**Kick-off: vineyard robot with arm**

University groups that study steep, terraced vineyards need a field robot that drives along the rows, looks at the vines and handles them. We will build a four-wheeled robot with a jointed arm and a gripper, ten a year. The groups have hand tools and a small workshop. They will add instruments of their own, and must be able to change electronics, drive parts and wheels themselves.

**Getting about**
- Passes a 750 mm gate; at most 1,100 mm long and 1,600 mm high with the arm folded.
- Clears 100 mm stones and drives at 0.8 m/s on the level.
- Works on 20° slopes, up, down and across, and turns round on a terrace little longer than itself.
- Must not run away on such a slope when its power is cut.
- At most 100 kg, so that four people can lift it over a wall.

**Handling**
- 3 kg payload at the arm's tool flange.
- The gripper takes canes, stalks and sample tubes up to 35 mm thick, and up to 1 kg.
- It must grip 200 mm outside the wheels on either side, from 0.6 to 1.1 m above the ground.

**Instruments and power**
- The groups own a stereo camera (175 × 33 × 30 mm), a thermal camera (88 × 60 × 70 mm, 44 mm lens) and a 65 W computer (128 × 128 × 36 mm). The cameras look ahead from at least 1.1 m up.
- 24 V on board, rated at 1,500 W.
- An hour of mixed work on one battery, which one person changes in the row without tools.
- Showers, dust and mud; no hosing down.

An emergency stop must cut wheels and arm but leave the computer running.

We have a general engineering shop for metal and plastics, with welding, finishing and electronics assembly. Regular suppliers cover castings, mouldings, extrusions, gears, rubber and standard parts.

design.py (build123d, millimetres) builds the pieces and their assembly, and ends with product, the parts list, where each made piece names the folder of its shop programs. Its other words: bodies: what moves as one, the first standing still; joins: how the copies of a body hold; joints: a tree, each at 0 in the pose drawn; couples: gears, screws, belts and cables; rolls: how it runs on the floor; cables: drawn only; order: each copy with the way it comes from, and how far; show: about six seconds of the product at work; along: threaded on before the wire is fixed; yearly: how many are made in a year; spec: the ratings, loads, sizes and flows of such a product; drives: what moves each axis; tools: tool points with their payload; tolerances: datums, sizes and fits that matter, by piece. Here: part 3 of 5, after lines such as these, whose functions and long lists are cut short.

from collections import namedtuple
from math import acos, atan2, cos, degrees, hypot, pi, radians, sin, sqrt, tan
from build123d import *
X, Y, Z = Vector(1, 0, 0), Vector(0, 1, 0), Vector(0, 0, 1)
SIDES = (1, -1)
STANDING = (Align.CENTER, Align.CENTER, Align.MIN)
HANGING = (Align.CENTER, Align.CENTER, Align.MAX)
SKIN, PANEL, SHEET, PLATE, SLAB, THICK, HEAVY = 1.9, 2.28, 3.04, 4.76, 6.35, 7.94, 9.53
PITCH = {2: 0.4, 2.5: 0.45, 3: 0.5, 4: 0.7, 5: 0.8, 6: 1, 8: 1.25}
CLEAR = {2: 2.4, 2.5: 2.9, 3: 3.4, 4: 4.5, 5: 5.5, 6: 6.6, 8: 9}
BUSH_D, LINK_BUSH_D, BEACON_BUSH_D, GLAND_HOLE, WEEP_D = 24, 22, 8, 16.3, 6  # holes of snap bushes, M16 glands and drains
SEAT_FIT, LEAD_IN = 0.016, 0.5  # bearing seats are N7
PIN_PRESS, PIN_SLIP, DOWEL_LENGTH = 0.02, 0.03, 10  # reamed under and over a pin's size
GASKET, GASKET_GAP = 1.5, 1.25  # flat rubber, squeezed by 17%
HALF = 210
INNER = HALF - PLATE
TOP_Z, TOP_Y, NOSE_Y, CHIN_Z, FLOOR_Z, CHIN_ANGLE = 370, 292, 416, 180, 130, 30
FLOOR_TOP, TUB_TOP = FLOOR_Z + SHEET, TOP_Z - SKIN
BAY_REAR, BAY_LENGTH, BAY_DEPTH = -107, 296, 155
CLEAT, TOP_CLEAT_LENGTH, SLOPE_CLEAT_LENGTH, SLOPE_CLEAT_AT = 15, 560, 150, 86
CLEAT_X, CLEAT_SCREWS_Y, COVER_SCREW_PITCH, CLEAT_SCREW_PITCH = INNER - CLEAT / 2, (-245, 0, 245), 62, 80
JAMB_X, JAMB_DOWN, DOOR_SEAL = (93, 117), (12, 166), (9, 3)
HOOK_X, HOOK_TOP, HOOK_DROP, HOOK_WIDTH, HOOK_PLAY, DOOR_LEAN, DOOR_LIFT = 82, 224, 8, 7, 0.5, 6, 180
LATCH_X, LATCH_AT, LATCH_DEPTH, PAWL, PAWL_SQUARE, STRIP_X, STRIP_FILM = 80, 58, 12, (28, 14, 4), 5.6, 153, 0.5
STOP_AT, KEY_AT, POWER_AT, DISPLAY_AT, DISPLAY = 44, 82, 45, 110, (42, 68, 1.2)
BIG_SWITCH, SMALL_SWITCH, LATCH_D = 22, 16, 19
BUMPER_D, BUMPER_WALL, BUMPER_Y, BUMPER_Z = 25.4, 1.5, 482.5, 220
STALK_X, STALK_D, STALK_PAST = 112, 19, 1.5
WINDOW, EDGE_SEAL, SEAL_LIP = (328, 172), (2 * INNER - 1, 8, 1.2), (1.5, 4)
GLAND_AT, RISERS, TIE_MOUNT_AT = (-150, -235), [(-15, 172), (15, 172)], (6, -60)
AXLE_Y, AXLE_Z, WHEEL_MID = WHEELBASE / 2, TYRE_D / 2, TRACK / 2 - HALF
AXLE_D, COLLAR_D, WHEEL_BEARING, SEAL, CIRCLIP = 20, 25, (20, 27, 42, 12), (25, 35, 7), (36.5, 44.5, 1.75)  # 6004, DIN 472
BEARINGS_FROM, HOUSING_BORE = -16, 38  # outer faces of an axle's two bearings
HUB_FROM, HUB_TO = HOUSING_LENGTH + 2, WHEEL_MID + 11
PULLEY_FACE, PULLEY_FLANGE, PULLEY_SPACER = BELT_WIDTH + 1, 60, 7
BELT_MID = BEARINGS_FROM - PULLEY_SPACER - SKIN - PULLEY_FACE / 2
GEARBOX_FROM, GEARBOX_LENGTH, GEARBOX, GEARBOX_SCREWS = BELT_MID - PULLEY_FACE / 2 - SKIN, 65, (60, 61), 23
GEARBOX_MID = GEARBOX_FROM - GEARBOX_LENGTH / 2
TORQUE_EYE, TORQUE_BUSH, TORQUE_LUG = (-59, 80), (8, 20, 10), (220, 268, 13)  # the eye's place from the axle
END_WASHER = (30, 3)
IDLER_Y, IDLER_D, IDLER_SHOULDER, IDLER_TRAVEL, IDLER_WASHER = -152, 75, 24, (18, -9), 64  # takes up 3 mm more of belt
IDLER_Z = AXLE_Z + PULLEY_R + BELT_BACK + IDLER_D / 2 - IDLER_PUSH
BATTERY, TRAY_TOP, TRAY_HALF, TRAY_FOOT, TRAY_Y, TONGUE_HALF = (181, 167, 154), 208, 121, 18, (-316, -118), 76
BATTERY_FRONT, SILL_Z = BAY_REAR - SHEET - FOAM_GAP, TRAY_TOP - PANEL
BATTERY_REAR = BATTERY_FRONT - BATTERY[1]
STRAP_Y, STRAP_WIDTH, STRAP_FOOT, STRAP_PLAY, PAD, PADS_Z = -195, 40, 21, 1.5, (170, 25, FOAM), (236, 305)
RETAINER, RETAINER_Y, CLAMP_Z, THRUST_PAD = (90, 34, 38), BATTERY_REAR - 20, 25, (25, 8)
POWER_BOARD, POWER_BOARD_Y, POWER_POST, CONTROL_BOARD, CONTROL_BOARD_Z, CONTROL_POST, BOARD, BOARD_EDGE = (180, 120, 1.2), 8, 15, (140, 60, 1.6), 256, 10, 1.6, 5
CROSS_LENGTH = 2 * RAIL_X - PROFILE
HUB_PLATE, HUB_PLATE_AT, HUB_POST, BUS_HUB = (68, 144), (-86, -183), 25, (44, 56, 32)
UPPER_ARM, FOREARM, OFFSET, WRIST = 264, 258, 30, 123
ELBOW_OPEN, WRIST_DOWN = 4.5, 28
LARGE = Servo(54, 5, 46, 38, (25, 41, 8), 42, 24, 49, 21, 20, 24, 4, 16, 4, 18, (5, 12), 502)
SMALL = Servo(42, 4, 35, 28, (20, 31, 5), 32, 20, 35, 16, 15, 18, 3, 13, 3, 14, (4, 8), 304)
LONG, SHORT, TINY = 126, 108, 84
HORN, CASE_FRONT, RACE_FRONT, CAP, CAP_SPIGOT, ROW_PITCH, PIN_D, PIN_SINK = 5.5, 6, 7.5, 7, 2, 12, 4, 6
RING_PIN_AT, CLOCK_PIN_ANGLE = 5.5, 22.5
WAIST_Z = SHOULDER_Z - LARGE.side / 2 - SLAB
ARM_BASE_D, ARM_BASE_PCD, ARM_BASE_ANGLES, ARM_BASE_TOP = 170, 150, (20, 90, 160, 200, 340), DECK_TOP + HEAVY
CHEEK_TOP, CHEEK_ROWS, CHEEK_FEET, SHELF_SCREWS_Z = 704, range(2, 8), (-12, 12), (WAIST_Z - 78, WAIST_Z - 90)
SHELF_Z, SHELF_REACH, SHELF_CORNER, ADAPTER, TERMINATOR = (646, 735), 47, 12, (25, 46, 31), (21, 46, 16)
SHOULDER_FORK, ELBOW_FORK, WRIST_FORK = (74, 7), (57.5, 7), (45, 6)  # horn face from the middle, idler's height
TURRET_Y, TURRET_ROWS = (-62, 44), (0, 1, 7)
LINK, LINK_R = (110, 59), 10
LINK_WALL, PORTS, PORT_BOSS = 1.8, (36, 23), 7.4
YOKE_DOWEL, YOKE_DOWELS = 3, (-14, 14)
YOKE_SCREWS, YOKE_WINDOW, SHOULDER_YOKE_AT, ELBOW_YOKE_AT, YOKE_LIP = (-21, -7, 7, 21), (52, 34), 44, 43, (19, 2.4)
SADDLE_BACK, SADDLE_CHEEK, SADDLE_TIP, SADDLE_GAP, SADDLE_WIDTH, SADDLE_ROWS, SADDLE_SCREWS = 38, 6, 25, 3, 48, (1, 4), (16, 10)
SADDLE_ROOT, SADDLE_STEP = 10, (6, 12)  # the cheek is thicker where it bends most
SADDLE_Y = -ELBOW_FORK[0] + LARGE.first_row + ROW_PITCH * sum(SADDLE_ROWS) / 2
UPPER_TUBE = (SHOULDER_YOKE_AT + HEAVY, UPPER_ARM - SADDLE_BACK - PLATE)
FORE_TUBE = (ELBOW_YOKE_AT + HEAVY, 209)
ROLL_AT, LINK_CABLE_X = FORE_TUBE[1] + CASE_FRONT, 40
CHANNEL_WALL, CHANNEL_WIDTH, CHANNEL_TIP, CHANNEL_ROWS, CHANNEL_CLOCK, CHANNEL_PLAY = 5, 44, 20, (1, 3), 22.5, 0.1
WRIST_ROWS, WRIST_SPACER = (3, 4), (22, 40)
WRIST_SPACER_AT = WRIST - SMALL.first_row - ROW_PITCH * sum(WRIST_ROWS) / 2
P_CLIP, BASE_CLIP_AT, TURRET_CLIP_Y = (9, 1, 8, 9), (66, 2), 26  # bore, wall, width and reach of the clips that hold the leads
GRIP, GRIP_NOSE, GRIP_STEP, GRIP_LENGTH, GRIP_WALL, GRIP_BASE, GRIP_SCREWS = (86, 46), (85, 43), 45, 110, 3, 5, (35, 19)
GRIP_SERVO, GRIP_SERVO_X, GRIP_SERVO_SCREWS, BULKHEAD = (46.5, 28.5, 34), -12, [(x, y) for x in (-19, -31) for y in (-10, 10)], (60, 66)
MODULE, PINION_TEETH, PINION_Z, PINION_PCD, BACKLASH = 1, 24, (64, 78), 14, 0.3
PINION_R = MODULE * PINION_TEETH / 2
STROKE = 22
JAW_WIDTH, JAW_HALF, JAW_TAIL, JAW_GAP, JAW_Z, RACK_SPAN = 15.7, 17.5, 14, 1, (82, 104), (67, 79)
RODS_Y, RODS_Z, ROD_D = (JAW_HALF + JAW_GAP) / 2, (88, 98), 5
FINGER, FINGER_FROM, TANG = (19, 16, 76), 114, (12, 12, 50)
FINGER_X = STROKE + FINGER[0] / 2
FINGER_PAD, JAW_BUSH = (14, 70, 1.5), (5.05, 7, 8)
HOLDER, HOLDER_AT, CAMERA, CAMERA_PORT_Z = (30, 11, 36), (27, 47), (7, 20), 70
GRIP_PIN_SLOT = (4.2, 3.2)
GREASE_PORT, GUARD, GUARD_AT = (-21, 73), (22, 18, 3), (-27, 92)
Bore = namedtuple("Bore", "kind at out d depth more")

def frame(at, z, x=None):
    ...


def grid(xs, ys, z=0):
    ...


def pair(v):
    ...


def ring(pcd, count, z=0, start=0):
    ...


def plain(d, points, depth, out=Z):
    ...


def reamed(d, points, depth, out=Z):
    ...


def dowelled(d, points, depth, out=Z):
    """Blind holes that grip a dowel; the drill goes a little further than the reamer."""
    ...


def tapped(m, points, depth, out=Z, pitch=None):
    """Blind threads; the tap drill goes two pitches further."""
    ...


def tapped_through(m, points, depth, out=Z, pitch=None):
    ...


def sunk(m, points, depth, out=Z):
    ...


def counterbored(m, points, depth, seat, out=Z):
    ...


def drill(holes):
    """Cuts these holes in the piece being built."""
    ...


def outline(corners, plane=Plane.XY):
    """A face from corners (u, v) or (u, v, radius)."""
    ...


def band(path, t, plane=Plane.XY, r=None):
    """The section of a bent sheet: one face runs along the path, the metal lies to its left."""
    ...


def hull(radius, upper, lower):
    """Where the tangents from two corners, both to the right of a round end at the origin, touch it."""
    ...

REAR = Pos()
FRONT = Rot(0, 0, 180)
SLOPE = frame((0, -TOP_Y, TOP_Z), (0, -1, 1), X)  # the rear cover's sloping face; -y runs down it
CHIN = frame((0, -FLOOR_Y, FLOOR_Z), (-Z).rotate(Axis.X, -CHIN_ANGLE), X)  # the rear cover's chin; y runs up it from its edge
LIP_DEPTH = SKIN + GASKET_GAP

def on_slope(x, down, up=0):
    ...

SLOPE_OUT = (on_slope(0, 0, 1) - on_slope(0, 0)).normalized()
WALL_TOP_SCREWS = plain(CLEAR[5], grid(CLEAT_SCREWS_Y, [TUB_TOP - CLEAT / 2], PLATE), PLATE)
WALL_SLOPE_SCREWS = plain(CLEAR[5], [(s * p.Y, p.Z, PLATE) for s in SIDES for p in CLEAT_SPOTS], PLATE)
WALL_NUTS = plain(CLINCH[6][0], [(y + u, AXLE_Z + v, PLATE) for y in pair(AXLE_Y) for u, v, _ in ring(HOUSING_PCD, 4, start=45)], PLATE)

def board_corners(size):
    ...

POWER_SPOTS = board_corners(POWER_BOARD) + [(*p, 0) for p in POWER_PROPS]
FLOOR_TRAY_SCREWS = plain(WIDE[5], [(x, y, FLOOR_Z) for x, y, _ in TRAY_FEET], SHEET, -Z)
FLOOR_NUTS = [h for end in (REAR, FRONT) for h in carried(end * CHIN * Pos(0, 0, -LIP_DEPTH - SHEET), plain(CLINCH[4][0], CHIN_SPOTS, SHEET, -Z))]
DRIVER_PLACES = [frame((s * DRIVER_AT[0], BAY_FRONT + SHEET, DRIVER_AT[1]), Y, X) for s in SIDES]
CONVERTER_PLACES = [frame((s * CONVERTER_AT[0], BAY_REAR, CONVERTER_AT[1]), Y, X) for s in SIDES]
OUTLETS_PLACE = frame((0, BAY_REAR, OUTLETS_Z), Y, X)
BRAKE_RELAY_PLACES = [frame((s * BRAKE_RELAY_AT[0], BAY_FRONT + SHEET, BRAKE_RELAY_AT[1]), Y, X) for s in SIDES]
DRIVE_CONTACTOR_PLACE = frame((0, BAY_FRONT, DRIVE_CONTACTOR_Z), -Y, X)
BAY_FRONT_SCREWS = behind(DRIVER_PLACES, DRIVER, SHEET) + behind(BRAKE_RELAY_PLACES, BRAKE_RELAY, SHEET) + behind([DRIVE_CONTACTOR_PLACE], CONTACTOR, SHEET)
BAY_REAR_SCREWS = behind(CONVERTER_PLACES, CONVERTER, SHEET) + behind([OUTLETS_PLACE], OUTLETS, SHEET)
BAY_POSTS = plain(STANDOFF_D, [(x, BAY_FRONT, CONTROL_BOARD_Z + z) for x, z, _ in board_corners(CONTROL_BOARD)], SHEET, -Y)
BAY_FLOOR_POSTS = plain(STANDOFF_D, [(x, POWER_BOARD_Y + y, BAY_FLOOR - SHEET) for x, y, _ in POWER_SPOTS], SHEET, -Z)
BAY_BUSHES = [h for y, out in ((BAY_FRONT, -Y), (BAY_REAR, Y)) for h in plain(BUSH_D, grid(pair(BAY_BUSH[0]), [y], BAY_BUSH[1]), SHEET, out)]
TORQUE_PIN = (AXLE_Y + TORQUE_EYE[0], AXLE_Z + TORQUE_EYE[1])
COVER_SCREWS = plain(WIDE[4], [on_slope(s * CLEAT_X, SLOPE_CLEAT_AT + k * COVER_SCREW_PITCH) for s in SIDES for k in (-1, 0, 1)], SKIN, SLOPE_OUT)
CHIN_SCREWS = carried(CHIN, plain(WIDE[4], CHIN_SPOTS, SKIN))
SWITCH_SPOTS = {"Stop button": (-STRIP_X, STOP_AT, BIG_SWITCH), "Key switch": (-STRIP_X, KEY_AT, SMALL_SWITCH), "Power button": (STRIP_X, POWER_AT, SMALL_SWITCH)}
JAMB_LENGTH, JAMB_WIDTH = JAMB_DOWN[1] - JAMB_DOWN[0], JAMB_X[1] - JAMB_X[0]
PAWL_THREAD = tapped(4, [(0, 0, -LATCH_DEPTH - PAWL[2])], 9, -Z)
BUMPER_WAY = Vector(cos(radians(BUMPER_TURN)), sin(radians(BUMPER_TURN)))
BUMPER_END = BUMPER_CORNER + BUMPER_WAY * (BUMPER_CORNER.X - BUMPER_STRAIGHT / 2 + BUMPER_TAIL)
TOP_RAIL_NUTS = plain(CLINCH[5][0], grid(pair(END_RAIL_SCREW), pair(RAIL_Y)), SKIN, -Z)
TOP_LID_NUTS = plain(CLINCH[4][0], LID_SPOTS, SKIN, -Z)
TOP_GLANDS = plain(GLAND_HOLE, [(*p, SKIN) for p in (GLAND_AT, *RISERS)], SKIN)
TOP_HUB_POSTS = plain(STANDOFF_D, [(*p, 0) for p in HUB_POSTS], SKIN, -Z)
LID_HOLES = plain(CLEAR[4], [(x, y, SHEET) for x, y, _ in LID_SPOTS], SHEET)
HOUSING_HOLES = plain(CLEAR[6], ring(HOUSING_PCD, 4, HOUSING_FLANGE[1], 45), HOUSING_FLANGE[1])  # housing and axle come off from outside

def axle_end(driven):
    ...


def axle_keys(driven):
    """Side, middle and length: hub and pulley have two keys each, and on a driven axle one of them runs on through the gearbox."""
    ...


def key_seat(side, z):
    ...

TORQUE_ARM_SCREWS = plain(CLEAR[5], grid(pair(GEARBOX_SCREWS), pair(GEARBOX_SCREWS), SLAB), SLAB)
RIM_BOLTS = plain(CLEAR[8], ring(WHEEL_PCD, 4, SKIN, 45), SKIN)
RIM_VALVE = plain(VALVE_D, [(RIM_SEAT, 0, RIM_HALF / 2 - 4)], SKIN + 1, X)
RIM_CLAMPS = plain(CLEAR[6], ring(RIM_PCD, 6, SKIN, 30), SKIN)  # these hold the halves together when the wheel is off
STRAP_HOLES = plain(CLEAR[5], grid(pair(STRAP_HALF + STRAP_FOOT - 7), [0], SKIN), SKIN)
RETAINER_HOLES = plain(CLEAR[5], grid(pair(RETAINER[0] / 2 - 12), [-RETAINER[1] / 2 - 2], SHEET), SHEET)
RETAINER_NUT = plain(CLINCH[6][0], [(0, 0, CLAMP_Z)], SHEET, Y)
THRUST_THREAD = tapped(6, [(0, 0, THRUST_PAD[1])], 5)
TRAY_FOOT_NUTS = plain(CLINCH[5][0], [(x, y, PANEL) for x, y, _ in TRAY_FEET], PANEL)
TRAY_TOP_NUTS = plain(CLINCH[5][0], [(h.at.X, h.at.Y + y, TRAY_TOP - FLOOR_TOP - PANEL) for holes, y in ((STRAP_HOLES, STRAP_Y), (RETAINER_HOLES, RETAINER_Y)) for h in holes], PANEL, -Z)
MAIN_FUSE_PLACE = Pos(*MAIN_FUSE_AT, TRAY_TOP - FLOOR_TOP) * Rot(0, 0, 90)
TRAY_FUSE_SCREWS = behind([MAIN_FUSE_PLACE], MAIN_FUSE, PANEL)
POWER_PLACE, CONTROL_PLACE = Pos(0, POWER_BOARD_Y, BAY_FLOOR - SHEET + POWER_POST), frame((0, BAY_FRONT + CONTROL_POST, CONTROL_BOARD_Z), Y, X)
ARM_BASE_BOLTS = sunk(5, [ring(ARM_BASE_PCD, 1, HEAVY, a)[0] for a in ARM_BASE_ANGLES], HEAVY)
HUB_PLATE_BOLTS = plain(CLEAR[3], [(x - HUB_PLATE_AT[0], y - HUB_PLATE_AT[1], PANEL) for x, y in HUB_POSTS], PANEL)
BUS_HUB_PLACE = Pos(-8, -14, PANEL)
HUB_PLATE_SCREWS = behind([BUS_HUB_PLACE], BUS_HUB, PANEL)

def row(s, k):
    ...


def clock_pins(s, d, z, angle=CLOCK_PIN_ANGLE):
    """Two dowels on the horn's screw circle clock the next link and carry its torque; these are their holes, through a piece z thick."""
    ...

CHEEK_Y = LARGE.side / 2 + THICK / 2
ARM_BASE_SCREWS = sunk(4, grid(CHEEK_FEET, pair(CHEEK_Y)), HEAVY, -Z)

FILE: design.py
ARM_BASE_HOLES = ARM_BASE_BOLTS + ARM_BASE_SCREWS + tapped_through(3, [(*BASE_CLIP_AT, HEAVY)], HEAVY)


def make_arm_base():
    with BuildPart() as base:
        Cylinder(ARM_BASE_D / 2, HEAVY, align=STANDING)
        drill(ARM_BASE_HOLES)
    return base.part


P_CLIP_FOOT = 2 * P_CLIP[1]
P_CLIP_LOOP = Vector(P_CLIP[3], 0, P_CLIP[0] / 2 + P_CLIP[1])


def make_p_clip():
    """Its screw stands at the origin, and the leads run through it along y."""
    bore, wall, width, reach = P_CLIP
    with BuildPart() as clip:
        with BuildSketch(Plane.XZ):
            with Locations((reach, P_CLIP_LOOP.Z)):
                Circle(bore / 2 + wall)
            with Locations((-width / 2, 0)):
                Rectangle(reach + width / 2, P_CLIP_FOOT, align=(Align.MIN, Align.MIN))
            with Locations((reach, P_CLIP_LOOP.Z)):
                Circle(bore / 2, mode=Mode.SUBTRACT)
        extrude(amount=width / 2, both=True)
        drill(plain(CLEAR[3], [(0, 0, P_CLIP_FOOT)], P_CLIP_FOOT))
    return clip.part


CHEEK_SCREWS = plain(CLEAR[3], grid(pair(LARGE.column), [WAIST_Z - row(LARGE, k) - ARM_BASE_TOP for k in CHEEK_ROWS], THICK), THICK)
CHEEK_HOLES = CHEEK_SCREWS + tapped(4, grid(CHEEK_FEET, [0], THICK / 2), 12, -Y) + tapped(3, grid([-LARGE.side / 2], [z - ARM_BASE_TOP for z in SHELF_SCREWS_Z], THICK / 2), 7, -X)


def make_foot_cheek():
    with BuildPart() as cheek:
        half, high = LARGE.side / 2, CHEEK_TOP - ARM_BASE_TOP
        extrude(outline([(-half, 0), (half, 0), (half, high, 3), (-half, high, 3)]), THICK, Z)
        drill(CHEEK_HOLES)
    return cheek.part


SHELF_PATH = [(0, SHELF_Z[0]), (0, SHELF_Z[1]), (-SHELF_REACH, SHELF_Z[1])]
SHELF_HOLES = plain(CLEAR[3], [(-SKIN, y, z) for y in pair(CHEEK_Y) for z in SHELF_SCREWS_Z], SKIN, -X)


def make_shelf():
    with BuildPart() as shelf:
        extrude(band(SHELF_PATH, SKIN, Plane.XZ), CHEEK_Y + 5, both=True)
        fillet(shelf.edges().filter_by(Axis.Z).group_by(Axis.X)[0], SHELF_CORNER)
        drill(SHELF_HOLES)
    return shelf.part


TURRET_HORN = sunk(3, ring(LARGE.pcd, 8, SLAB), SLAB)
TURRET_SCREWS = plain(CLEAR[3], grid(pair(LARGE.column), [row(LARGE, k) - SHOULDER_FORK[0] for k in TURRET_ROWS]), SLAB, -Z)
TURRET_CLIP = tapped(3, [(-LARGE.side / 2, TURRET_CLIP_Y, SLAB / 2)], 7.5, -X)
TURRET_HOLES = TURRET_HORN + TURRET_SCREWS + TURRET_CLIP + clock_pins(LARGE, LARGE.dowel + PIN_SLIP, SLAB) + reamed(PIN_D + PIN_SLIP, [(0, 0, SLAB)], SLAB)


def make_turret_plate():
    with BuildPart() as plate:
        with BuildSketch():
            with Locations((0, sum(TURRET_Y) / 2)):
                RectangleRounded(LARGE.side, TURRET_Y[1] - TURRET_Y[0], 4)
        extrude(amount=SLAB)
        drill(TURRET_HOLES)
    return plate.part


def plate_holes(s, clock, xs, ys, dowels=()):
    """A side plate's holes: the horn's screw circle and dowels, screws and dowels for the link, and the centre pin."""
    screws = plain(CLEAR[3], ring(s.pcd, 8, PLATE) + grid(xs, ys, PLATE), PLATE)
    pins = reamed(YOKE_DOWEL + PIN_SLIP, grid(xs, dowels, PLATE), PLATE) + clock_pins(s, s.dowel + PIN_SLIP, PLATE, clock)
    return screws + pins + reamed(PIN_D + PIN_SLIP, [(0, 0, PLATE)], PLATE)


SHOULDER_PLATE_HOLES = plate_holes(LARGE, CLOCK_PIN_ANGLE, [SHOULDER_YOKE_AT + HEAVY / 2], YOKE_SCREWS, YOKE_DOWELS)
ELBOW_PLATE_HOLES = plate_holes(LARGE, -CLOCK_PIN_ANGLE, [ELBOW_YOKE_AT + HEAVY / 2], *([OFFSET + y for y in ys] for ys in (YOKE_SCREWS, YOKE_DOWELS)))
WRIST_PLATE_HOLES = plate_holes(SMALL, -CLOCK_PIN_ANGLE, [WRIST - row(SMALL, k) for k in WRIST_ROWS], pair(SMALL.column))


def make_shoulder_plate():
    with BuildPart() as plate:
        with BuildSketch():
            Circle(LINK[1] / 2)
            Rectangle(UPPER_TUBE[0], LINK[1], align=(Align.MIN, Align.CENTER))
        extrude(amount=PLATE)
        drill(SHOULDER_PLATE_HOLES)
    return plate.part


def make_elbow_plate():
    r, top, low = LARGE.side / 2 + 1, OFFSET + LINK[1] / 2, OFFSET - LINK[1] / 2
    peak = (ELBOW_YOKE_AT - YOKE_LIP[0], top)
    with BuildPart() as plate:
        with BuildSketch():
            Circle(r)
            Polygon(*hull(r, peak, (r + 6, low)), (r + 6, low), (FORE_TUBE[0], low), (FORE_TUBE[0], top), peak, align=None)
            with Locations((ELBOW_YOKE_AT - 8, OFFSET + 5)):
                SlotOverall(22, 9, rotation=90, mode=Mode.SUBTRACT)
        extrude(amount=PLATE)
        drill(ELBOW_PLATE_HOLES)
    return plate.part

def make_wrist_plate():
    with BuildPart() as plate:
        with BuildSketch():
            Circle(SMALL.side / 2)
            Rectangle(WRIST_SPACER_AT + WRIST_SPACER[0] / 2, SMALL.side, align=(Align.MIN, Align.CENTER))
        extrude(amount=PLATE)
        drill(WRIST_PLATE_HOLES)
    return plate.part


def port_holes(z, depth, out):
    return plain(CLEAR[4], grid(pair(PORTS[0]), pair(PORTS[1]), z), depth, out)


def fork_span(fork, length):
    """From the horn's face to the idler's."""
    return -fork[0], length + fork[1] - fork[0]


def yoke_dowels(x):
    """At the horn's end, where the torque comes in."""
    return dowelled(YOKE_DOWEL, grid([x], YOKE_DOWELS, HEAVY / 2), DOWEL_LENGTH - PLATE, X if x > 0 else -X)


def yoke_holes(span, horn_x):
    return port_holes(0, HEAVY, -Z) + yoke_dowels(horn_x) + [h for x, out in zip(span, (-X, X)) for h in tapped(3, grid([x], YOKE_SCREWS, HEAVY / 2), 8.5, out)]


SHOULDER_SPAN, ELBOW_SPAN, WRIST_SPAN = fork_span(SHOULDER_FORK, LONG), fork_span(ELBOW_FORK, SHORT), fork_span(WRIST_FORK, TINY)
SHOULDER_YOKE_HOLES, ELBOW_YOKE_HOLES = yoke_holes(SHOULDER_SPAN, -SHOULDER_FORK[0]), yoke_holes(ELBOW_SPAN, ELBOW_FORK[0])


def make_shoulder_yoke():
    with BuildPart() as yoke:
        with BuildSketch():
            with Locations((sum(SHOULDER_SPAN) / 2, 0)):
                Rectangle(SHOULDER_SPAN[1] - SHOULDER_SPAN[0], LINK[1])
            RectangleRounded(*YOKE_WINDOW, 8, mode=Mode.SUBTRACT)
        extrude(amount=HEAVY)
        drill(SHOULDER_YOKE_HOLES)
    return yoke.part


def make_elbow_yoke():
    with BuildPart() as yoke:
        with BuildSketch():
            Rectangle(2 * ELBOW_FORK[0], LINK[1])
            RectangleRounded(*YOKE_WINDOW, 8, mode=Mode.SUBTRACT)
        extrude(amount=HEAVY)
        with Locations((0, (LINK[1] - YOKE_LIP[1]) / 2, 0)):
            Box(2 * ELBOW_FORK[0], YOKE_LIP[1], YOKE_LIP[0], align=HANGING)
        drill(ELBOW_YOKE_HOLES)
    return yoke.part


def link_section():
    with BuildSketch() as section:
        RectangleRounded(*LINK, LINK_R)
        RectangleRounded(LINK[0] - 2 * LINK_WALL, LINK[1] - 2 * LINK_WALL, LINK_R - LINK_WALL, mode=Mode.SUBTRACT)
        with GridLocations(2 * PORTS[0], 2 * PORTS[1], 2, 2):
            Circle(PORT_BOSS / 2)
        with GridLocations(2 * PORTS[0], PORTS[1] + LINK[1] / 2, 2, 2):
            Rectangle(PORT_BOSS - 3, LINK[1] / 2 - PORTS[1])
        with GridLocations(2 * PORTS[0], 2 * PORTS[1], 2, 2):
            Circle((4 - PITCH[4]) / 2, mode=Mode.SUBTRACT)
    return section.sketch


def link_holes(span):
    ports = lambda z: grid(pair(PORTS[0]), pair(PORTS[1]), z)
    return tapped_through(4, ports(span[1] - span[0]), 14) + tapped_through(4, ports(0), 14, -Z)


def make_link_tube(span):
    with BuildPart() as tube:
        extrude(link_section(), span[1] - span[0], Z)
        drill(link_holes(span))
    return tube.part


END_PLATE_HOLES = port_holes(PLATE, PLATE, Z) + plain(LINK_BUSH_D, grid(pair(LINK_CABLE_X), [0], PLATE), PLATE)
UPPER_END_SCREWS = plain(CLEAR[4], grid([SADDLE_Y + x for x in pair(SADDLE_SCREWS[0])], pair(SADDLE_SCREWS[1])), PLATE, -Z)
FORE_END_SCREWS = sunk(3, grid(pair(LARGE.post), pair(LARGE.post), PLATE), PLATE)
FORE_END_HOLES = END_PLATE_HOLES + FORE_END_SCREWS + plain(LARGE.horn_d + 1.5, [(0, 0, PLATE)], PLATE)


def make_end_plate(holes):
    with BuildPart() as plate:
        with BuildSketch():
            RectangleRounded(*LINK, LINK_R)
        extrude(amount=PLATE)
        drill(holes)
    return plate.part


def make_upper_end_plate():
    return make_end_plate(END_PLATE_HOLES + UPPER_END_SCREWS)


def make_forearm_end_plate():
    return make_end_plate(FORE_END_HOLES)


CHEEK_OUT, CHEEK_BACK = Vector(1, -1).normalized(), Vector(-1, -1).normalized()


def on_saddle(out, back):
    return tuple(CHEEK_OUT * out + CHEEK_BACK * back)[:2]


SADDLE_CSK = [
    h for back, t in ((LARGE.column, SADDLE_ROOT), (-LARGE.column, SADDLE_CHEEK))
    for h in sunk(3, [(*on_saddle(LARGE.side / 2 + t, back), z) for z in pair(ROW_PITCH * (SADDLE_ROWS[1] - SADDLE_ROWS[0]) / 2)], t, CHEEK_OUT)
]
SADDLE_HOLES = SADDLE_CSK + tapped(4, [(-SADDLE_BACK, y - OFFSET, z) for y in pair(SADDLE_SCREWS[1]) for z in pair(SADDLE_SCREWS[0])], 8.5, -X)


def make_elbow_saddle():
    """Its origin is on the elbow's axis; the actuator lies on the cheek at 45 degrees."""
    seat, top, low = LARGE.side / 2, 20 - OFFSET, -20 - OFFSET
    corners = [
        (-SADDLE_BACK, top), (-(seat + SADDLE_GAP) * sqrt(2) - top, top), (*on_saddle(seat, seat + SADDLE_GAP), 7.5), on_saddle(seat, -SADDLE_TIP),
        on_saddle(seat + SADDLE_CHEEK, -SADDLE_TIP), (*on_saddle(seat + SADDLE_CHEEK, -SADDLE_STEP[1]), 7.5), on_saddle(seat + SADDLE_ROOT, -SADDLE_STEP[0]),
        ((seat + SADDLE_ROOT) * sqrt(2) + low, low), (-SADDLE_BACK, low),
    ]
    with BuildPart() as saddle:
        extrude(outline(corners), SADDLE_WIDTH / 2, both=True)
        drill(SADDLE_HOLES)
    return saddle.part


CHANNEL_HALF, CHANNEL_DEPTH = SMALL.side / 2 + CHANNEL_WALL, FOREARM - ROLL_AT + CHANNEL_TIP
CHANNEL_HORN = plain(CLEAR[3], ring(LARGE.pcd, 8, CHANNEL_WALL, CHANNEL_CLOCK), CHANNEL_WALL)
CHANNEL_SCREWS = [h for s in SIDES for h in plain(CLEAR[3], [(s * CHANNEL_HALF, WRIST_FORK[0] - row(SMALL, k), FOREARM - ROLL_AT + z) for k in CHANNEL_ROWS for z in pair(SMALL.column)], CHANNEL_WALL, X * s)]
CHANNEL_PINS = clock_pins(LARGE, LARGE.dowel + PIN_SLIP, CHANNEL_WALL, CHANNEL_CLOCK + CLOCK_PIN_ANGLE + 90)
CHANNEL_HOLES = CHANNEL_HORN + CHANNEL_SCREWS + CHANNEL_PINS + reamed(PIN_D + PIN_SLIP, [(0, 0, CHANNEL_WALL)], CHANNEL_WALL)


def make_wrist_channel():
    with BuildPart() as channel:
        Box(2 * CHANNEL_HALF, CHANNEL_WIDTH, CHANNEL_DEPTH, align=STANDING)
        with Locations((0, 0, CHANNEL_WALL)):
            Box(SMALL.side + CHANNEL_PLAY, CHANNEL_WIDTH, CHANNEL_DEPTH, align=STANDING, mode=Mode.SUBTRACT)
        chamfer(channel.edges().filter_by(Axis.Y).group_by(Axis.Z)[-1].sort_by(Axis.X)[1:3], 2 * LEAD_IN)
        drill(CHANNEL_HOLES)
    return channel.part


WRIST_GAP = WRIST_FORK[0] - SMALL.side / 2
WRIST_SPACER_HOLES = plain(CLEAR[3], grid(pair(ROW_PITCH / 2), pair(SMALL.column), WRIST_GAP), WRIST_GAP) + plain(16, [(0, 0, WRIST_GAP)], WRIST_GAP)


def make_wrist_spacer():
    with BuildPart() as spacer:
        Box(*WRIST_SPACER, WRIST_GAP, align=STANDING)
        drill(WRIST_SPACER_HOLES)
    return spacer.part


# ================================================================ gripper; z = 0 is the tool flange, the fingers move along x
GRIP_ROOM = (GRIP[0] - 2 * GRIP_WALL, GRIP[1] - 2 * GRIP_WALL)
GRIP_FLANGE = plain(CLEAR[3], ring(SMALL.pcd, 8, GRIP_BASE), GRIP_BASE)
GRIP_SIDE_SCREWS = [h for s in SIDES for h in plain(3.3, grid(pair(GRIP_SCREWS[0]), [s * GRIP[1] / 2], GRIP_SCREWS[1]), GRIP_WALL, Y * s)]
BULKHEAD_SCREWS = counterbored(2.5, [(*p, BULKHEAD[1]) for p in GRIP_SERVO_SCREWS], BULKHEAD[1] - BULKHEAD[0], 2.7)
HOLDER_SPOTS = grid([HOLDER_AT[0] + x for x in pair(9)], [-GRIP_NOSE[1] / 2], sum(BULKHEAD) / 2)
GREASE_SCREW = plain(2.3, [(GREASE_PORT[0], -GRIP_NOSE[1] / 2 - 1.5, GREASE_PORT[1])], 5, -Y)  # the racks are greased through its hole


def make_gripper_base():
    with BuildPart() as base:
        with BuildSketch():
            RectangleRounded(*GRIP, 5)
        extrude(amount=GRIP_BASE)
        with BuildSketch(Plane.XY.offset(GRIP_BASE)):
            RectangleRounded(GRIP_ROOM[0] - 0.5, GRIP_ROOM[1] - 0.2, 2.5)
            Rectangle(2 * GRIP_SCREWS[0] - 10, GRIP[1], mode=Mode.SUBTRACT)
            Rectangle(GRIP[0], GRIP_ROOM[1] - 20, mode=Mode.SUBTRACT)
        extrude(amount=GRIP_SCREWS[1])
        drill(GRIP_FLANGE + plain(PIN_D + 0.2, [(0, 0, GRIP_BASE)], GRIP_BASE) + plain(8, [(32, 0, GRIP_BASE)], GRIP_BASE))
        with BuildSketch():  # the centre pin locates it, and the horn's dowels clock it in radial slots
            with PolarLocations(SMALL.pcd / 2, 2, CLOCK_PIN_ANGLE):
                SlotOverall(*GRIP_PIN_SLOT)
        extrude(amount=GRIP_BASE, mode=Mode.SUBTRACT)
        drill([plain(2.3, [h.at - h.out * GRIP_WALL], 10.1, h.out)[0] for h in GRIP_SIDE_SCREWS])
    return base.part


def make_gripper_housing():
    with BuildPart() as housing:
        with BuildSketch(Plane.XY.offset(GRIP_BASE)):
            RectangleRounded(*GRIP, 5)
        extrude(amount=GRIP_STEP - GRIP_BASE)
        with BuildSketch(Plane.XY.offset(GRIP_STEP)):
            RectangleRounded(*GRIP_NOSE, 4)
        extrude(amount=GRIP_LENGTH - GRIP_STEP)
        with BuildSketch(Plane.XY.offset(GRIP_BASE)):
            RectangleRounded(*GRIP_ROOM, 2)
        extrude(amount=GRIP_STEP - GRIP_WALL - GRIP_BASE, mode=Mode.SUBTRACT)
        with BuildSketch(Plane.XY.offset(GRIP_BASE)) as room:
            Rectangle(2 * (STROKE + JAW_WIDTH + 0.3), 2 * (JAW_HALF + 0.5))
        extrude(amount=BULKHEAD[0] - GRIP_BASE, mode=Mode.SUBTRACT)
        extrude(Pos(0, 0, BULKHEAD[1] - GRIP_BASE) * room.sketch, GRIP_LENGTH, mode=Mode.SUBTRACT)
        with Locations(frame(GREASE_SCREW[0].at, Y)):
            Cylinder(4, 2, align=STANDING)
        drill(GRIP_SIDE_SCREWS + GREASE_SCREW + BULKHEAD_SCREWS + plain(2 * PINION_R + 4, [(0, 0, BULKHEAD[1])], BULKHEAD[1] - BULKHEAD[0]))
        drill(plain(ROD_D + 0.1, [(GRIP_NOSE[0] / 2, y, z) for y in pair(RODS_Y) for z in RODS_Z], GRIP_NOSE[0], X) + plain(2.3, HOLDER_SPOTS, 8, -Y))
    return housing.part


GRIP_SERVO_THREADS = tapped(2.5, [(*p, 0) for p in GRIP_SERVO_SCREWS], 6)
GRIP_HORN_THREADS = tapped(2, ring(PINION_PCD, 4, PINION_Z[0] - BULKHEAD[0], 45), 7.5)


def make_gripper_servo():
    with BuildPart() as servo:
        with BuildSketch():
            with Locations((GRIP_SERVO_X, 0)):
                RectangleRounded(*GRIP_SERVO[:2], 3)
        extrude(amount=-GRIP_SERVO[2])
        Cylinder(9.6, 6, align=HANGING, mode=Mode.SUBTRACT)
        drill(GRIP_SERVO_THREADS)
    return servo.part


def make_gripper_servo_horn():
    with BuildPart() as horn:
        with Locations((0, 0, -5.9)):
            Cylinder(9.5, PINION_Z[0] - BULKHEAD[0] + 5.9, align=STANDING)
        drill(GRIP_HORN_THREADS)
    return horn.part


PINION_FACE = PINION_Z[1] - PINION_Z[0]
PINION_HOLES = plain(CLEAR[2], ring(PINION_PCD, 4, PINION_FACE, 45), PINION_FACE)


def make_pinion():
    base, root, tip = PINION_R * cos(radians(20)), PINION_R - 1.25 * MODULE, PINION_R + MODULE
    involute = lambda r: tan(acos(base / r)) - acos(base / r)
    half = lambda r: pi / (2 * PINION_TEETH) + involute(PINION_R) - involute(max(r, base))
    at = lambda r, s: (r * cos(half(r)), s * r * sin(half(r)))
    with BuildSketch() as tooth:
        with BuildLine():
            for s in SIDES:
                Line(at(root - 0.2, s), at(base, s))
                ThreePointArc(at(base, s), at(PINION_R, s), at(tip, s))
            ThreePointArc(at(tip, 1), (tip, 0), at(tip, -1))
            Line(at(root - 0.2, 1), at(root - 0.2, -1))
        make_face()
    with BuildPart() as pinion:
        with BuildSketch():
            Circle(root)
            with PolarLocations(0, PINION_TEETH):
                add(tooth.sketch)
        extrude(amount=PINION_FACE)
        drill(PINION_HOLES)
    return pinion.part


JAW_SEATS = [h for x, out in ((STROKE + JAW_WIDTH, X), (-JAW_TAIL, -X)) for h in plain(JAW_BUSH[1] + 0.2, [(x, RODS_Y, z) for z in RODS_Z], JAW_BUSH[2], out)]


def make_jaw():
    """Rack, a long slide with four lined bushes on two rods of its own, a bridge over the other jaw's slide, and the finger's tang."""
    pitch, flank, outer = pi * MODULE, tan(radians(20)), STROKE + JAW_WIDTH
    gap = [(-(pitch + 2 * BACKLASH) / 4 + flank * v, PINION_R + v) for v in (-0.85 * MODULE, 1.3 * MODULE)]
    teeth = [(k * pitch + u, v) for k in range(-2, 10) for u, v in gap + [(-u, v) for u, v in gap[::-1]]]
    with BuildPart() as jaw:
        extrude(outline([(-3 * pitch, gap[0][1]), *teeth, (outer, gap[0][1]), (outer, JAW_HALF), (-3 * pitch, JAW_HALF)], Plane.XY.offset(RACK_SPAN[0])), RACK_SPAN[1] - RACK_SPAN[0], Z)
        blocks = [
            (-3 * pitch, gap[0][1], RACK_SPAN[1], JAW_Z[0]),
            (-JAW_TAIL, JAW_GAP, *JAW_Z),
            (STROKE, JAW_GAP, JAW_Z[1], JAW_Z[1] + JAW_GAP),
            (STROKE, -FINGER[1] / 2, JAW_Z[1] + JAW_GAP, FINGER_FROM),
        ]
        for x, y, low, high in blocks:
            with Locations((x, y, low)):
                Box(outer - x, JAW_HALF - y, high - low, align=Align.MIN)
        with Locations((FINGER_X, 0, FINGER_FROM)):
            Box(*TANG, align=STANDING)
        drill(plain(ROD_D + 1, [(outer, RODS_Y, z) for z in RODS_Z], outer + JAW_TAIL, X) + JAW_SEATS)
    return jaw.part


def make_finger():
    with BuildPart() as finger:
        with BuildSketch():
            RectangleRounded(*FINGER[:2], 3)
        extrude(amount=FINGER[2])
        fillet(finger.edges().group_by(Axis.Z)[-1], 2)
        split(bisect_by=Plane.YZ.offset(FINGER_PAD[2] - FINGER[0] / 2))
        Box(TANG[0] + 0.3, TANG[1] + 0.3, TANG[2] + 1, align=STANDING, mode=Mode.SUBTRACT)
    return finger.part


def make_finger_pad():
    """With it the servo's rated torque holds some 35 N by friction."""
    with BuildPart() as pad:
        with BuildSketch():
            RectangleRounded(*FINGER_PAD[:2], 2)
        extrude(amount=FINGER_PAD[2])
    return pad.part


def make_jaw_guard():
    with BuildPart() as guard:
        with BuildSketch():
            RectangleRounded(*GUARD[:2], 3)
        extrude(amount=GUARD[2])
        chamfer(guard.edges().group_by(Axis.Z)[-1], 1)
    return guard.part


HOLDER_HOLES = [Bore("seat", Vector(x - HOLDER_AT[0], -HOLDER[1], z - HOLDER_AT[1]), -Y, 3.3, HOLDER[1], (6.2, HOLDER[1] - 3)) for x, _, z in HOLDER_SPOTS]


def make_camera_holder():
    with BuildPart() as holder:
        half = HOLDER[0] / 2
        extrude(outline([(-half, 0), (-half, -HOLDER[1], 3), (half, -HOLDER[1], 3), (half, 0)]), HOLDER[2], Z)
        drill(HOLDER_HOLES + plain(CAMERA[0] + 0.1, [(0, -HOLDER[1] / 2, HOLDER[2])], HOLDER[2]))
        drill(plain(5, [(-half, -HOLDER[1] / 2, CAMERA_PORT_Z - HOLDER_AT[1])], half, -X))
    return holder.part


# ================================================================ where each copy goes, and in what order
# Screws without a lock nut go in with threadlocker, which isn't listed as a join
PLACES, BODIES, ORDER, JOINS, JOINTS, COUPLES, DRIVES, ACTUATORS = {}, {"chassis": []}, [], [], [], [], [], []
ELBOW_STRAIGHT, ELBOW_SQUARE = {"elbow": ELBOW_OPEN - 180}, {"elbow": ELBOW_OPEN - 90}


def tidy(v):
    return [round(c, 4) + 0.0 for c in v]


def direction(place, way):
    return (place * Pos(way)).position - place.position


class Bench:
    """A group of pieces that is built aside. Places and ways are given in its own frame."""

    def __init__(self, name, place=Pos(), body="chassis"):
        self.name, self.place, self.body, self.steps = name, place, body, []

    def copy(self, piece, place, body=None):
        PLACES.setdefault(piece, []).append(self.place * place)
        name = f"{piece}-{len(PLACES[piece])}"
        BODIES.setdefault(body or self.body, []).append(name)
        return name

    def step(self, names, way=None, travel=0, **words):
        if way is not None:
            words |= {"from": tidy(direction(self.place, way).normalized()), "travel": travel}
        self.steps.append({"put": names, **words})

    def put(self, piece, place=Pos(), way=None, travel=0, body=None, join=None, **words):
        name = self.copy(piece, place, body)
        self.step([name], way, travel, **words)
        if join:
            JOINS.append([name, *join])
        return name

    def fill(self, piece, holes, place=Pos(), lift=0, flip=False, body=None, join=None):
        """One screw, nut or bush in each hole, from the side that the hole opens to."""
        ways = {}
        for h in holes:
            name = self.copy(piece, place * frame(h.at + h.out * lift, -h.out if flip else h.out), body)
            ways.setdefault(tuple(tidy(direction(place, h.out))), []).append(name)
            if join:
                JOINS.append([name, *join])
        reach = float(piece.rpartition("x")[2]) + 1 if piece[-1].isdigit() and "x" in piece else 8
        for way, names in ways.items():
            self.step(names, Vector(way), reach)
        return sum(ways.values(), [])

    def take(self, other, way=None, travel=0, **words):
        ORDER.append({"group": other.name, "steps": other.steps})
        self.step(["@" + other.name], way, travel, **words)

    def slot_nuts(self, holes, place, lift, along, travel):
        names = [self.copy("Slot nut", frame((place * Pos(h.at + h.out * lift)).position, direction(place, h.out), along)) for h in holes]
        self.step(names, along, travel)


def hinge(name, on, moves, place, span=None, way=Z, **words):
    JOINTS.append({"name": name, "type": "hinge", "on": on, "moves": moves, "at": tidy(place.position), "axis": tidy(direction(place, way))} | ({"range": span} if span else {}) | words)


def bearing(bench, name, place, way, travel, seat, inner_body):
    rings = [bench.copy(name + " outer ring", place), bench.copy(name + " inner ring", place, inner_body)]
    bench.step(rings, way, travel)
    JOINS.append([rings[0], seat, "press"])
    return rings[1]


def other_face(holes):
    return [h._replace(at=h.at - h.out * h.depth, out=-h.out) for h in holes]


def wall_place(side):
    return frame((side * (INNER + PLATE / 2) - PLATE / 2, 0, 0), X, Y)


def gearbox_side(side, x, t):
    """The place of a plate t thick beside a gearbox, its outer face at x from the middle."""
    return frame((side * (x - t / 2) - t / 2, 0, 0), X, Y)


TORQUE_ARM_X = HALF + GEARBOX_MID - GEARBOX[1] / 2
TORQUE_LUG_X = TORQUE_ARM_X + (TORQUE_BUSH[2] - SLAB) / 2


def build_tub():
    tub = Bench("tub")
    floor = tub.put("Floor")
    tub.fill("Clinch nut M4", FLOOR_NUTS, join=(floor, "press"))
    walls = [tub.put("Side wall", wall_place(s), X * s, 30, join=(floor, "weld")) for s in SIDES]
    for end in (REAR, FRONT):
        beam = tub.put("Bumper beam", end * frame((0, SKIN + HEAVY - NOSE_Y, 0), -Y, X), direction(end, -Y), 30)
        JOINS.extend([beam, wall, "weld"] for wall in walls)
    trough = Bench("payload bay")
    bay = trough.put("Payload bay")
    trough.fill(f"Standoff M3x{POWER_POST}", BAY_FLOOR_POSTS, flip=True, join=(bay, "press"))
    trough.fill(f"Standoff M3x{CONTROL_POST}", BAY_POSTS, flip=True, join=(bay, "press"))
    for s in SIDES:
        trough.put("Torque lug", gearbox_side(s, TORQUE_LUG_X + HEAVY, HEAVY), Y, 20, join=(bay, "weld"))
    tub.take(trough, Z, BAY_DEPTH + 10)
    JOINS.extend([bay, wall, "weld"] for wall in walls)
    robot.take(tub)
    for s, wall in zip(SIDES, walls):
        robot.fill("Clinch nut M6", WALL_NUTS if s < 0 else other_face(WALL_NUTS), wall_place(s), join=(wall, "press"))
    robot.fill("Cable bush", BAY_BUSHES, join=(bay, "press"))
    for end in (REAR, FRONT):
        robot.put("Chin gasket", end * CHIN * Pos(0, 0, -LIP_DEPTH), direction(end * CHIN, Z), 10, join=(floor, "glue"))


def build_torque_arm(side):
    place = Pos(0, AXLE_Y, AXLE_Z) * gearbox_side(side, TORQUE_ARM_X, SLAB)
    bench = Bench(f"torque arm {(3 - side) // 2}", place)
    arm = bench.put("Torque arm")
    bench.put("Torque bush", Pos(*TORQUE_EYE, (SLAB - TORQUE_BUSH[2]) / 2), Z, 12, join=(arm, "press"))
    robot.take(bench, X * -side, 15)
    robot.fill("Cap screw M5x16", other_face(TORQUE_ARM_SCREWS) if side > 0 else TORQUE_ARM_SCREWS, place)
    robot.put("Cap screw M8x20", frame((side * (TORQUE_LUG_X - TORQUE_BUSH[2]), *TORQUE_PIN), X * -side), X * -side, 21)


def build_running_gear(side, label):
    names, inward = {}, X * -side
    for driven, end in ((1, "front"), (0, "rear")):
        wheel, axis = f"{label} {end} wheel", frame((side * HALF, AXLE_Y * (2 * driven - 1), AXLE_Z), X * side, Y * side)
        hinge(wheel, "chassis", wheel, axis, way=Z * -side)
        unit = Bench(wheel + " housing", axis)
        housing = unit.put("Bearing housing")
        outer = bearing(unit, "Wheel bearing", Pos(0, 0, HOUSING_BORE - WHEEL_BEARING[3]), -Z, 65, housing, wheel)
        unit.put("Bearing spacer", Pos(0, 0, BEARINGS_FROM + WHEEL_BEARING[3]), -Z, 55, wheel)
        inner = bearing(unit, "Wheel bearing", Pos(0, 0, BEARINGS_FROM), -Z, 20, housing, wheel)
        unit.put("Circlip", Pos(0, 0, BEARINGS_FROM), -Z, 10, join=(housing, "snap"))
        unit.put("Shaft seal", Pos(0, 0, HOUSING_BORE), Z, 10, join=(housing, "press"))
        axle = unit.put("Drive axle" if driven else "Trailing axle", Pos(), Z, 175, wheel, join=(outer, "press"))
        JOINS.append([axle, inner, "press"])
        unit.put("Pulley spacer", Pos(0, 0, BEARINGS_FROM - PULLEY_SPACER), -Z, 110, wheel)
        for key_side, z, length in axle_keys(driven):
            unit.put(f"Key {length}", key_seat(key_side, z), X * key_side, 8, wheel, join=(axle, "press"))
        robot.take(unit, X * side, 130)
        robot.fill("Cap screw M6x20", HOUSING_HOLES, axis)
        robot.put("Pulley flange", axis * Pos(0, 0, BELT_MID + PULLEY_FACE / 2), inward, 105 if driven else 40, wheel)
        names[end] = wheel, axis, robot.put("Pulley", axis * Pos(0, 0, BELT_MID - PULLEY_FACE / 2), inward, 105 if driven else 40, wheel)
    belt = robot.put("Belt", frame((side * (HALF + BELT_MID), 0, AXLE_Z), X, Y), in_place="threaded")  # slid on from the side, before the inner flanges and the idler
    COUPLES.append({"follows": names["rear"][0], "drive": names["front"][0], "between": [names["front"][2], names["rear"][2]], "belt": belt})
    for driven, (wheel, axis, _) in zip((1, 0), names.values()):
        robot.put("Pulley flange", axis * Pos(0, 0, GEARBOX_FROM), inward, 70 if driven else 10, wheel)
        if driven:
            motor = [robot.copy("Gearmotor", axis * Pos(0, 0, GEARBOX_MID)), robot.copy("Gearmotor output", axis * Pos(0, 0, GEARBOX_MID), wheel)]
            robot.step(motor, path=[[-70 * side, 0, 0], [0, 0, 260]])
            build_torque_arm(side)
            DRIVES.append({"joint": wheel, "by": motor, "rated": 33, "peak": 80, "speed": 348, "brake": False})  # 280 W at the motor, 72% through the gear
        end = axis * frame((0, 0, axle_end(driven)), -Z)
        robot.put("End washer", end, inward, 10, wheel)
        robot.put("Cap screw M8x20", end * Pos(0, 0, END_WASHER[1]), body=wheel, path=[tidy(inward * 25), [0, 0, 260]])
    spindle = frame((side * INNER, IDLER_Y, IDLER_Z), X * side)
    robot.put("Belt idler", spindle, inward, 45)
    robot.put("Idler washer", spindle * Pos(0, 0, PLATE), X * side, 15)
    robot.put("Black screw M8x20", spindle * Pos(0, 0, PLATE + SKIN), X * side, 21)
    return names.values()


def build_wheel(side, wheel, axis):
    robot.put("Hub", axis, X * side, 35, wheel)
    robot.put("End washer", axis * Pos(0, 0, HUB_TO), X * side, 10, wheel)
    robot.put("Cap screw M8x20", axis * Pos(0, 0, HUB_TO + END_WASHER[1]), X * side, 21, wheel)
    mid = axis * Pos(0, 0, WHEEL_MID)
    bench = Bench(wheel, mid, wheel)
    tyre = bench.put("Tyre", Rot(0, 90 - 90 * side, 0) * Rot(0, 0, 8))
    bench.put("Inner rim", Rot(180, 0, 0), -Z, 60, join=(tyre, "press"))  # the tube's air presses the beads onto the rim
    rim = bench.put("Outer rim", Pos(), Z, 60, join=(tyre, "press"))
    bench.put("Valve", frame(RIM_VALVE[0].at - X * SKIN, -X), -X, 10, join=(rim, "press"))  # the stem of the inner tube, which isn't drawn
    bench.fill("Black screw M6x12", RIM_CLAMPS)
    bench.fill("Lock nut M6", RIM_CLAMPS, Rot(180, 0, 0))
    robot.take(bench, X * side, 80)
    robot.fill("Wheel bolt M8x16", RIM_BOLTS, mid, body=wheel)
    return [wheel, tyre]


def build_electrics():
    for driver, relay in zip(DRIVER_PLACES, BRAKE_RELAY_PLACES):
        robot.put("Motor driver", driver, Z, 80)
        robot.put("Brake relay", relay, Z, 90)
    for name, place in zip(("Converter 12 V", "Converter 5 V"), CONVERTER_PLACES):
        robot.put(name, place, Y, 40)
    robot.put("Outlet block", OUTLETS_PLACE, Y, 40)
    robot.put("Drive contactor", DRIVE_CONTACTOR_PLACE, -Y, 40)
    robot.fill("Button screw M4x8", BAY_FRONT_SCREWS + BAY_REAR_SCREWS)
    robot.put("Controller board", CONTROL_PLACE, path=[[0, 42, 0], [0, 0, 250]])
    robot.put("Power board", POWER_PLACE, Z, 160)
    for size, spots, place in ((CONTROL_BOARD, board_corners(CONTROL_BOARD), CONTROL_PLACE), (POWER_BOARD, POWER_SPOTS, POWER_PLACE)):
        robot.fill("Cap screw M3x8", plain(3, spots, 0), place, size[2])
    tray = Bench("battery tray", Pos(0, 0, FLOOR_TOP))
    plate = tray.put("Battery tray")
    tray.fill("Clinch nut M5", TRAY_FOOT_NUTS + TRAY_TOP_NUTS, join=(plate, "press"))
    tray.put("Main fuse", MAIN_FUSE_PLACE, Z, 10)
    tray.fill("Button screw M4x8", TRAY_FUSE_SCREWS)
    robot.take(tray, Z, 240)
    robot.fill("Button screw M5x10", FLOOR_TRAY_SCREWS)
    for z in PADS_Z:
        robot.put("Battery pad", frame((0, BAY_REAR - SHEET, z), Y, X), -Y, 10, join=("Payload bay-1", "glue"))
    strap = Pos(0, STRAP_Y, TRAY_TOP)
    robot.put("Battery strap", strap, Z, 170)
    robot.fill("Black screw M5x8", STRAP_HOLES, strap)


def build_battery():
    """It slides in through the door; the retainer and its clamp are worked from there by hand."""
    robot.put("Battery", Pos(0, BATTERY_FRONT - BATTERY[1] / 2, TRAY_TOP), -Y, 320)
    retainer = Bench("battery retainer", Pos(0, RETAINER_Y, TRAY_TOP))
    angle = retainer.put("Battery retainer")
    retainer.fill("Clinch nut M6", RETAINER_NUT, join=(angle, "press"))
    face = frame((0, BATTERY_REAR - RETAINER_Y, CLAMP_Z), -Y)
    retainer.put("Thumb screw M6x30", face * Pos(0, 0, THRUST_PAD[1] - THRUST_THREAD[0].depth + 30), -Y, 31)
    retainer.put("Thrust pad", face, Y, 10)
    robot.take(retainer, -Y, 130)
    robot.fill("Thumb screw M5x10", RETAINER_HOLES, retainer.place)


LATCHES = ("right latch", "left latch")


def build_top_cover():
    """Its lip seals tuck under the edges of the end covers."""
    top = Bench("top cover", Pos(0, 0, TUB_TOP))
    cover = top.put("Top cover")
    top.fill("Clinch nut M5", TOP_RAIL_NUTS, join=(cover, "press"))
    top.fill("Clinch nut M4", TOP_LID_NUTS, join=(cover, "press"))
    top.fill(f"Standoff M3x{HUB_POST}", TOP_HUB_POSTS, flip=True, join=(cover, "press"))
    for h in TOP_GLANDS:
        top.put("Gland", Pos(h.at), Z, 10)
        top.put("Gland nut", Pos(h.at - Z * SKIN) * Rot(180, 0, 0), -Z, 10)
    for end in (REAR, FRONT):
        top.put("Edge seal", end * Pos(0, TOP_Y - SKIN, 0), -Z, 10, join=(cover, "glue"))
    robot.take(top, path=[[0, SEAL_LIP[1] + 0.4, 0], [0, 0, 30]])
    return cover

def build_covers():
    for s in SIDES:
        wall, outside = wall_place(s), list if s > 0 else other_face
        robot.put("Top cleat", Pos(s * CLEAT_X, 0, TUB_TOP - CLEAT / 2) * Rot(0, 90 - 90 * s, 0), Z, 20)
        robot.fill("Button screw M5x16", outside(WALL_TOP_SCREWS[::2]), wall)
        robot.fill("Black screw M5x16", outside(WALL_TOP_SCREWS[1:2]), wall)
        for end in (REAR, FRONT):
            robot.put("Slope cleat", end * SLOPE * Pos(s * CLEAT_X * (1 if end is REAR else -1), -SLOPE_CLEAT_AT, -SKIN - CLEAT / 2), direction(end, SLOPE_OUT), 20)
        robot.fill("Black screw M5x16", outside(WALL_SLOPE_SCREWS), wall)
    panel = Bench("rear panel", SLOPE)
    cover = panel.put("Rear cover", SLOPE.inverse())
    for s, name in zip(SIDES, ("Right strip", "Left strip")):
        outer = Pos(s * JAMB_X[1], -sum(JAMB_DOWN) / 2, -2 * SKIN)
        spacer = panel.put("Jamb spacer", outer * Pos(s * (DOOR_SEAL[0] - JAMB_WIDTH) / 2, 0), -Z, 10, join=(cover, "glue"))
        jamb = Bench(f"door jamb {(3 - s) // 2}", SLOPE * outer)
        ledge = jamb.put("Door jamb", Pos(-s * JAMB_WIDTH / 2, 0, -SKIN), join=(spacer, "glue"))
        jamb.put("Door seal", Pos(s * (DOOR_SEAL[0] / 2 - JAMB_WIDTH), 0), Z, 10, join=(ledge, "glue"))
        panel.take(jamb, -Z, 10)
        strip = panel.put(name, Pos(s * STRIP_X, 0, 0), Z, 10, join=(cover, "glue"))
        if s > 0:
            panel.put("Status display", Pos(STRIP_X, -DISPLAY_AT, STRIP_FILM), Z, 10, join=(strip, "glue"))
    for name, (x, down, d) in SWITCH_SPOTS.items():
        panel.put(name, Pos(x, -down, STRIP_FILM), Z, 40)
        panel.put(f"Panel nut M{d}", Pos(x, -down, -SKIN) * Rot(180, 0, 0), -Z, 35)
    robot.take(panel, -Y, 110)
    build_battery()
    door = Bench("battery door", SLOPE, "door")
    sheet = door.put("Battery door", SLOPE.inverse())
    for x in pair(HOOK_X):
        door.put("Door hook", SLOPE.inverse() * frame((x - PLATE / 2, 0, 0), X, Y), direction(SLOPE.inverse(), Y), 20, join=(sheet, "weld"))
    lift = Z.rotate(Axis.X, DOOR_LEAN)  # with both latches open the door is lifted until its hooks clear the sill, and taken away
    JOINTS.append({"name": "door", "type": "slide", "on": "chassis", "moves": "door", "at": tidy(on_slope(0, LATCH_AT)), "axis": tidy(lift), "range": [0, DOOR_LIFT], "comes_out": True, "holds_by": "hand", "after": dict.fromkeys(LATCHES, 90)})
    for s, name in zip(SIDES, LATCHES):
        place = Pos(s * LATCH_X, -LATCH_AT, 0)
        latch = [door.copy("Latch housing", place), door.copy("Latch knob", place, name)]
        door.step(latch, Z, 20)
        door.put(f"Panel nut M{LATCH_D}", place * Pos(0, 0, -SKIN) * Rot(180, 0, 0), -Z, 20)
        hinge(name, "door", name, SLOPE * place, [0, 90], Z * s, holds_by=latch)
    robot.take(door, path=[tidy(lift * (HOOK_DROP + 4)), tidy(SLOPE_OUT * 50)])
    for s, name in zip(SIDES, LATCHES):
        place, from_inside = SLOPE * Pos(s * LATCH_X, -LATCH_AT, 0), [tidy(SLOPE_OUT * -15), [60 * s, 50, 0], [0, 0, 120]]
        robot.put("Latch pawl", place * Rot(0, 0, 90 - 90 * s), body=name, path=from_inside)
        robot.put("Button screw M4x8", place * frame(PAWL_THREAD[0].at, -Z), body=name, path=from_inside)
    cover = build_top_cover()
    robot.put("Front cover", FRONT, Y, 110)
    for end, label in ((REAR, "rear"), (FRONT, "front")):
        robot.fill("Button screw M4x12", COVER_SCREWS, end)
        robot.fill("Button screw M4x10", CHIN_SCREWS, end)
        bumper = Bench(label + " bumper", end * Pos(0, -BUMPER_Y, BUMPER_Z))
        tube = bumper.put("Bumper")
        for s in SIDES:
            bumper.put("Bumper stalk", frame((s * STALK_X, -STALK_PAST, 0), Y), Y, 20, join=(tube, "weld"))
        for s in SIDES:
            way = Vector(s * BUMPER_WAY.X, BUMPER_WAY.Y)
            bumper.put("Tube plug", frame((s * BUMPER_END.X, BUMPER_END.Y, 0), way), way, 15, join=(tube, "press"))
        robot.take(bumper, direction(end, -Y), 30)
        robot.fill("Cap screw M8x80", plain(8, grid(pair(STALK_X), [-STALK_PAST]), 0, -Y), bumper.place)
    robot.put("Lid gasket", Pos(0, 0, TOP_Z), Z, 10, join=(cover, "glue"))
    shut = Pos(0, 0, TOP_Z + GASKET_GAP)
    lid = robot.put("Bay lid", shut, Z, 30)  # it lifts straight out between tower, side panel and hub plate; the fuses lie under it
    robot.put("Tie mount", shut * Pos(*TIE_MOUNT_AT, SHEET), Z, 10, join=(lid, "glue"))
    robot.fill("Black screw M4x10", LID_HOLES, shut)
    hub = Bench("bus hub", Pos(*HUB_PLATE_AT, TUB_TOP + HUB_POST))
    hub.put("Hub plate")
    hub.put("Bus hub", BUS_HUB_PLACE, Z, 10)
    hub.fill("Black screw M4x8", HUB_PLATE_SCREWS)
    robot.take(hub, Z, 30)
    robot.fill("Cap screw M3x8", HUB_PLATE_BOLTS, hub.place)
    return cover


def across(y, z):
    """A profile that runs from the left rail to the right one, its x up."""
    return frame((-CROSS_LENGTH / 2, y, z), X, Z)
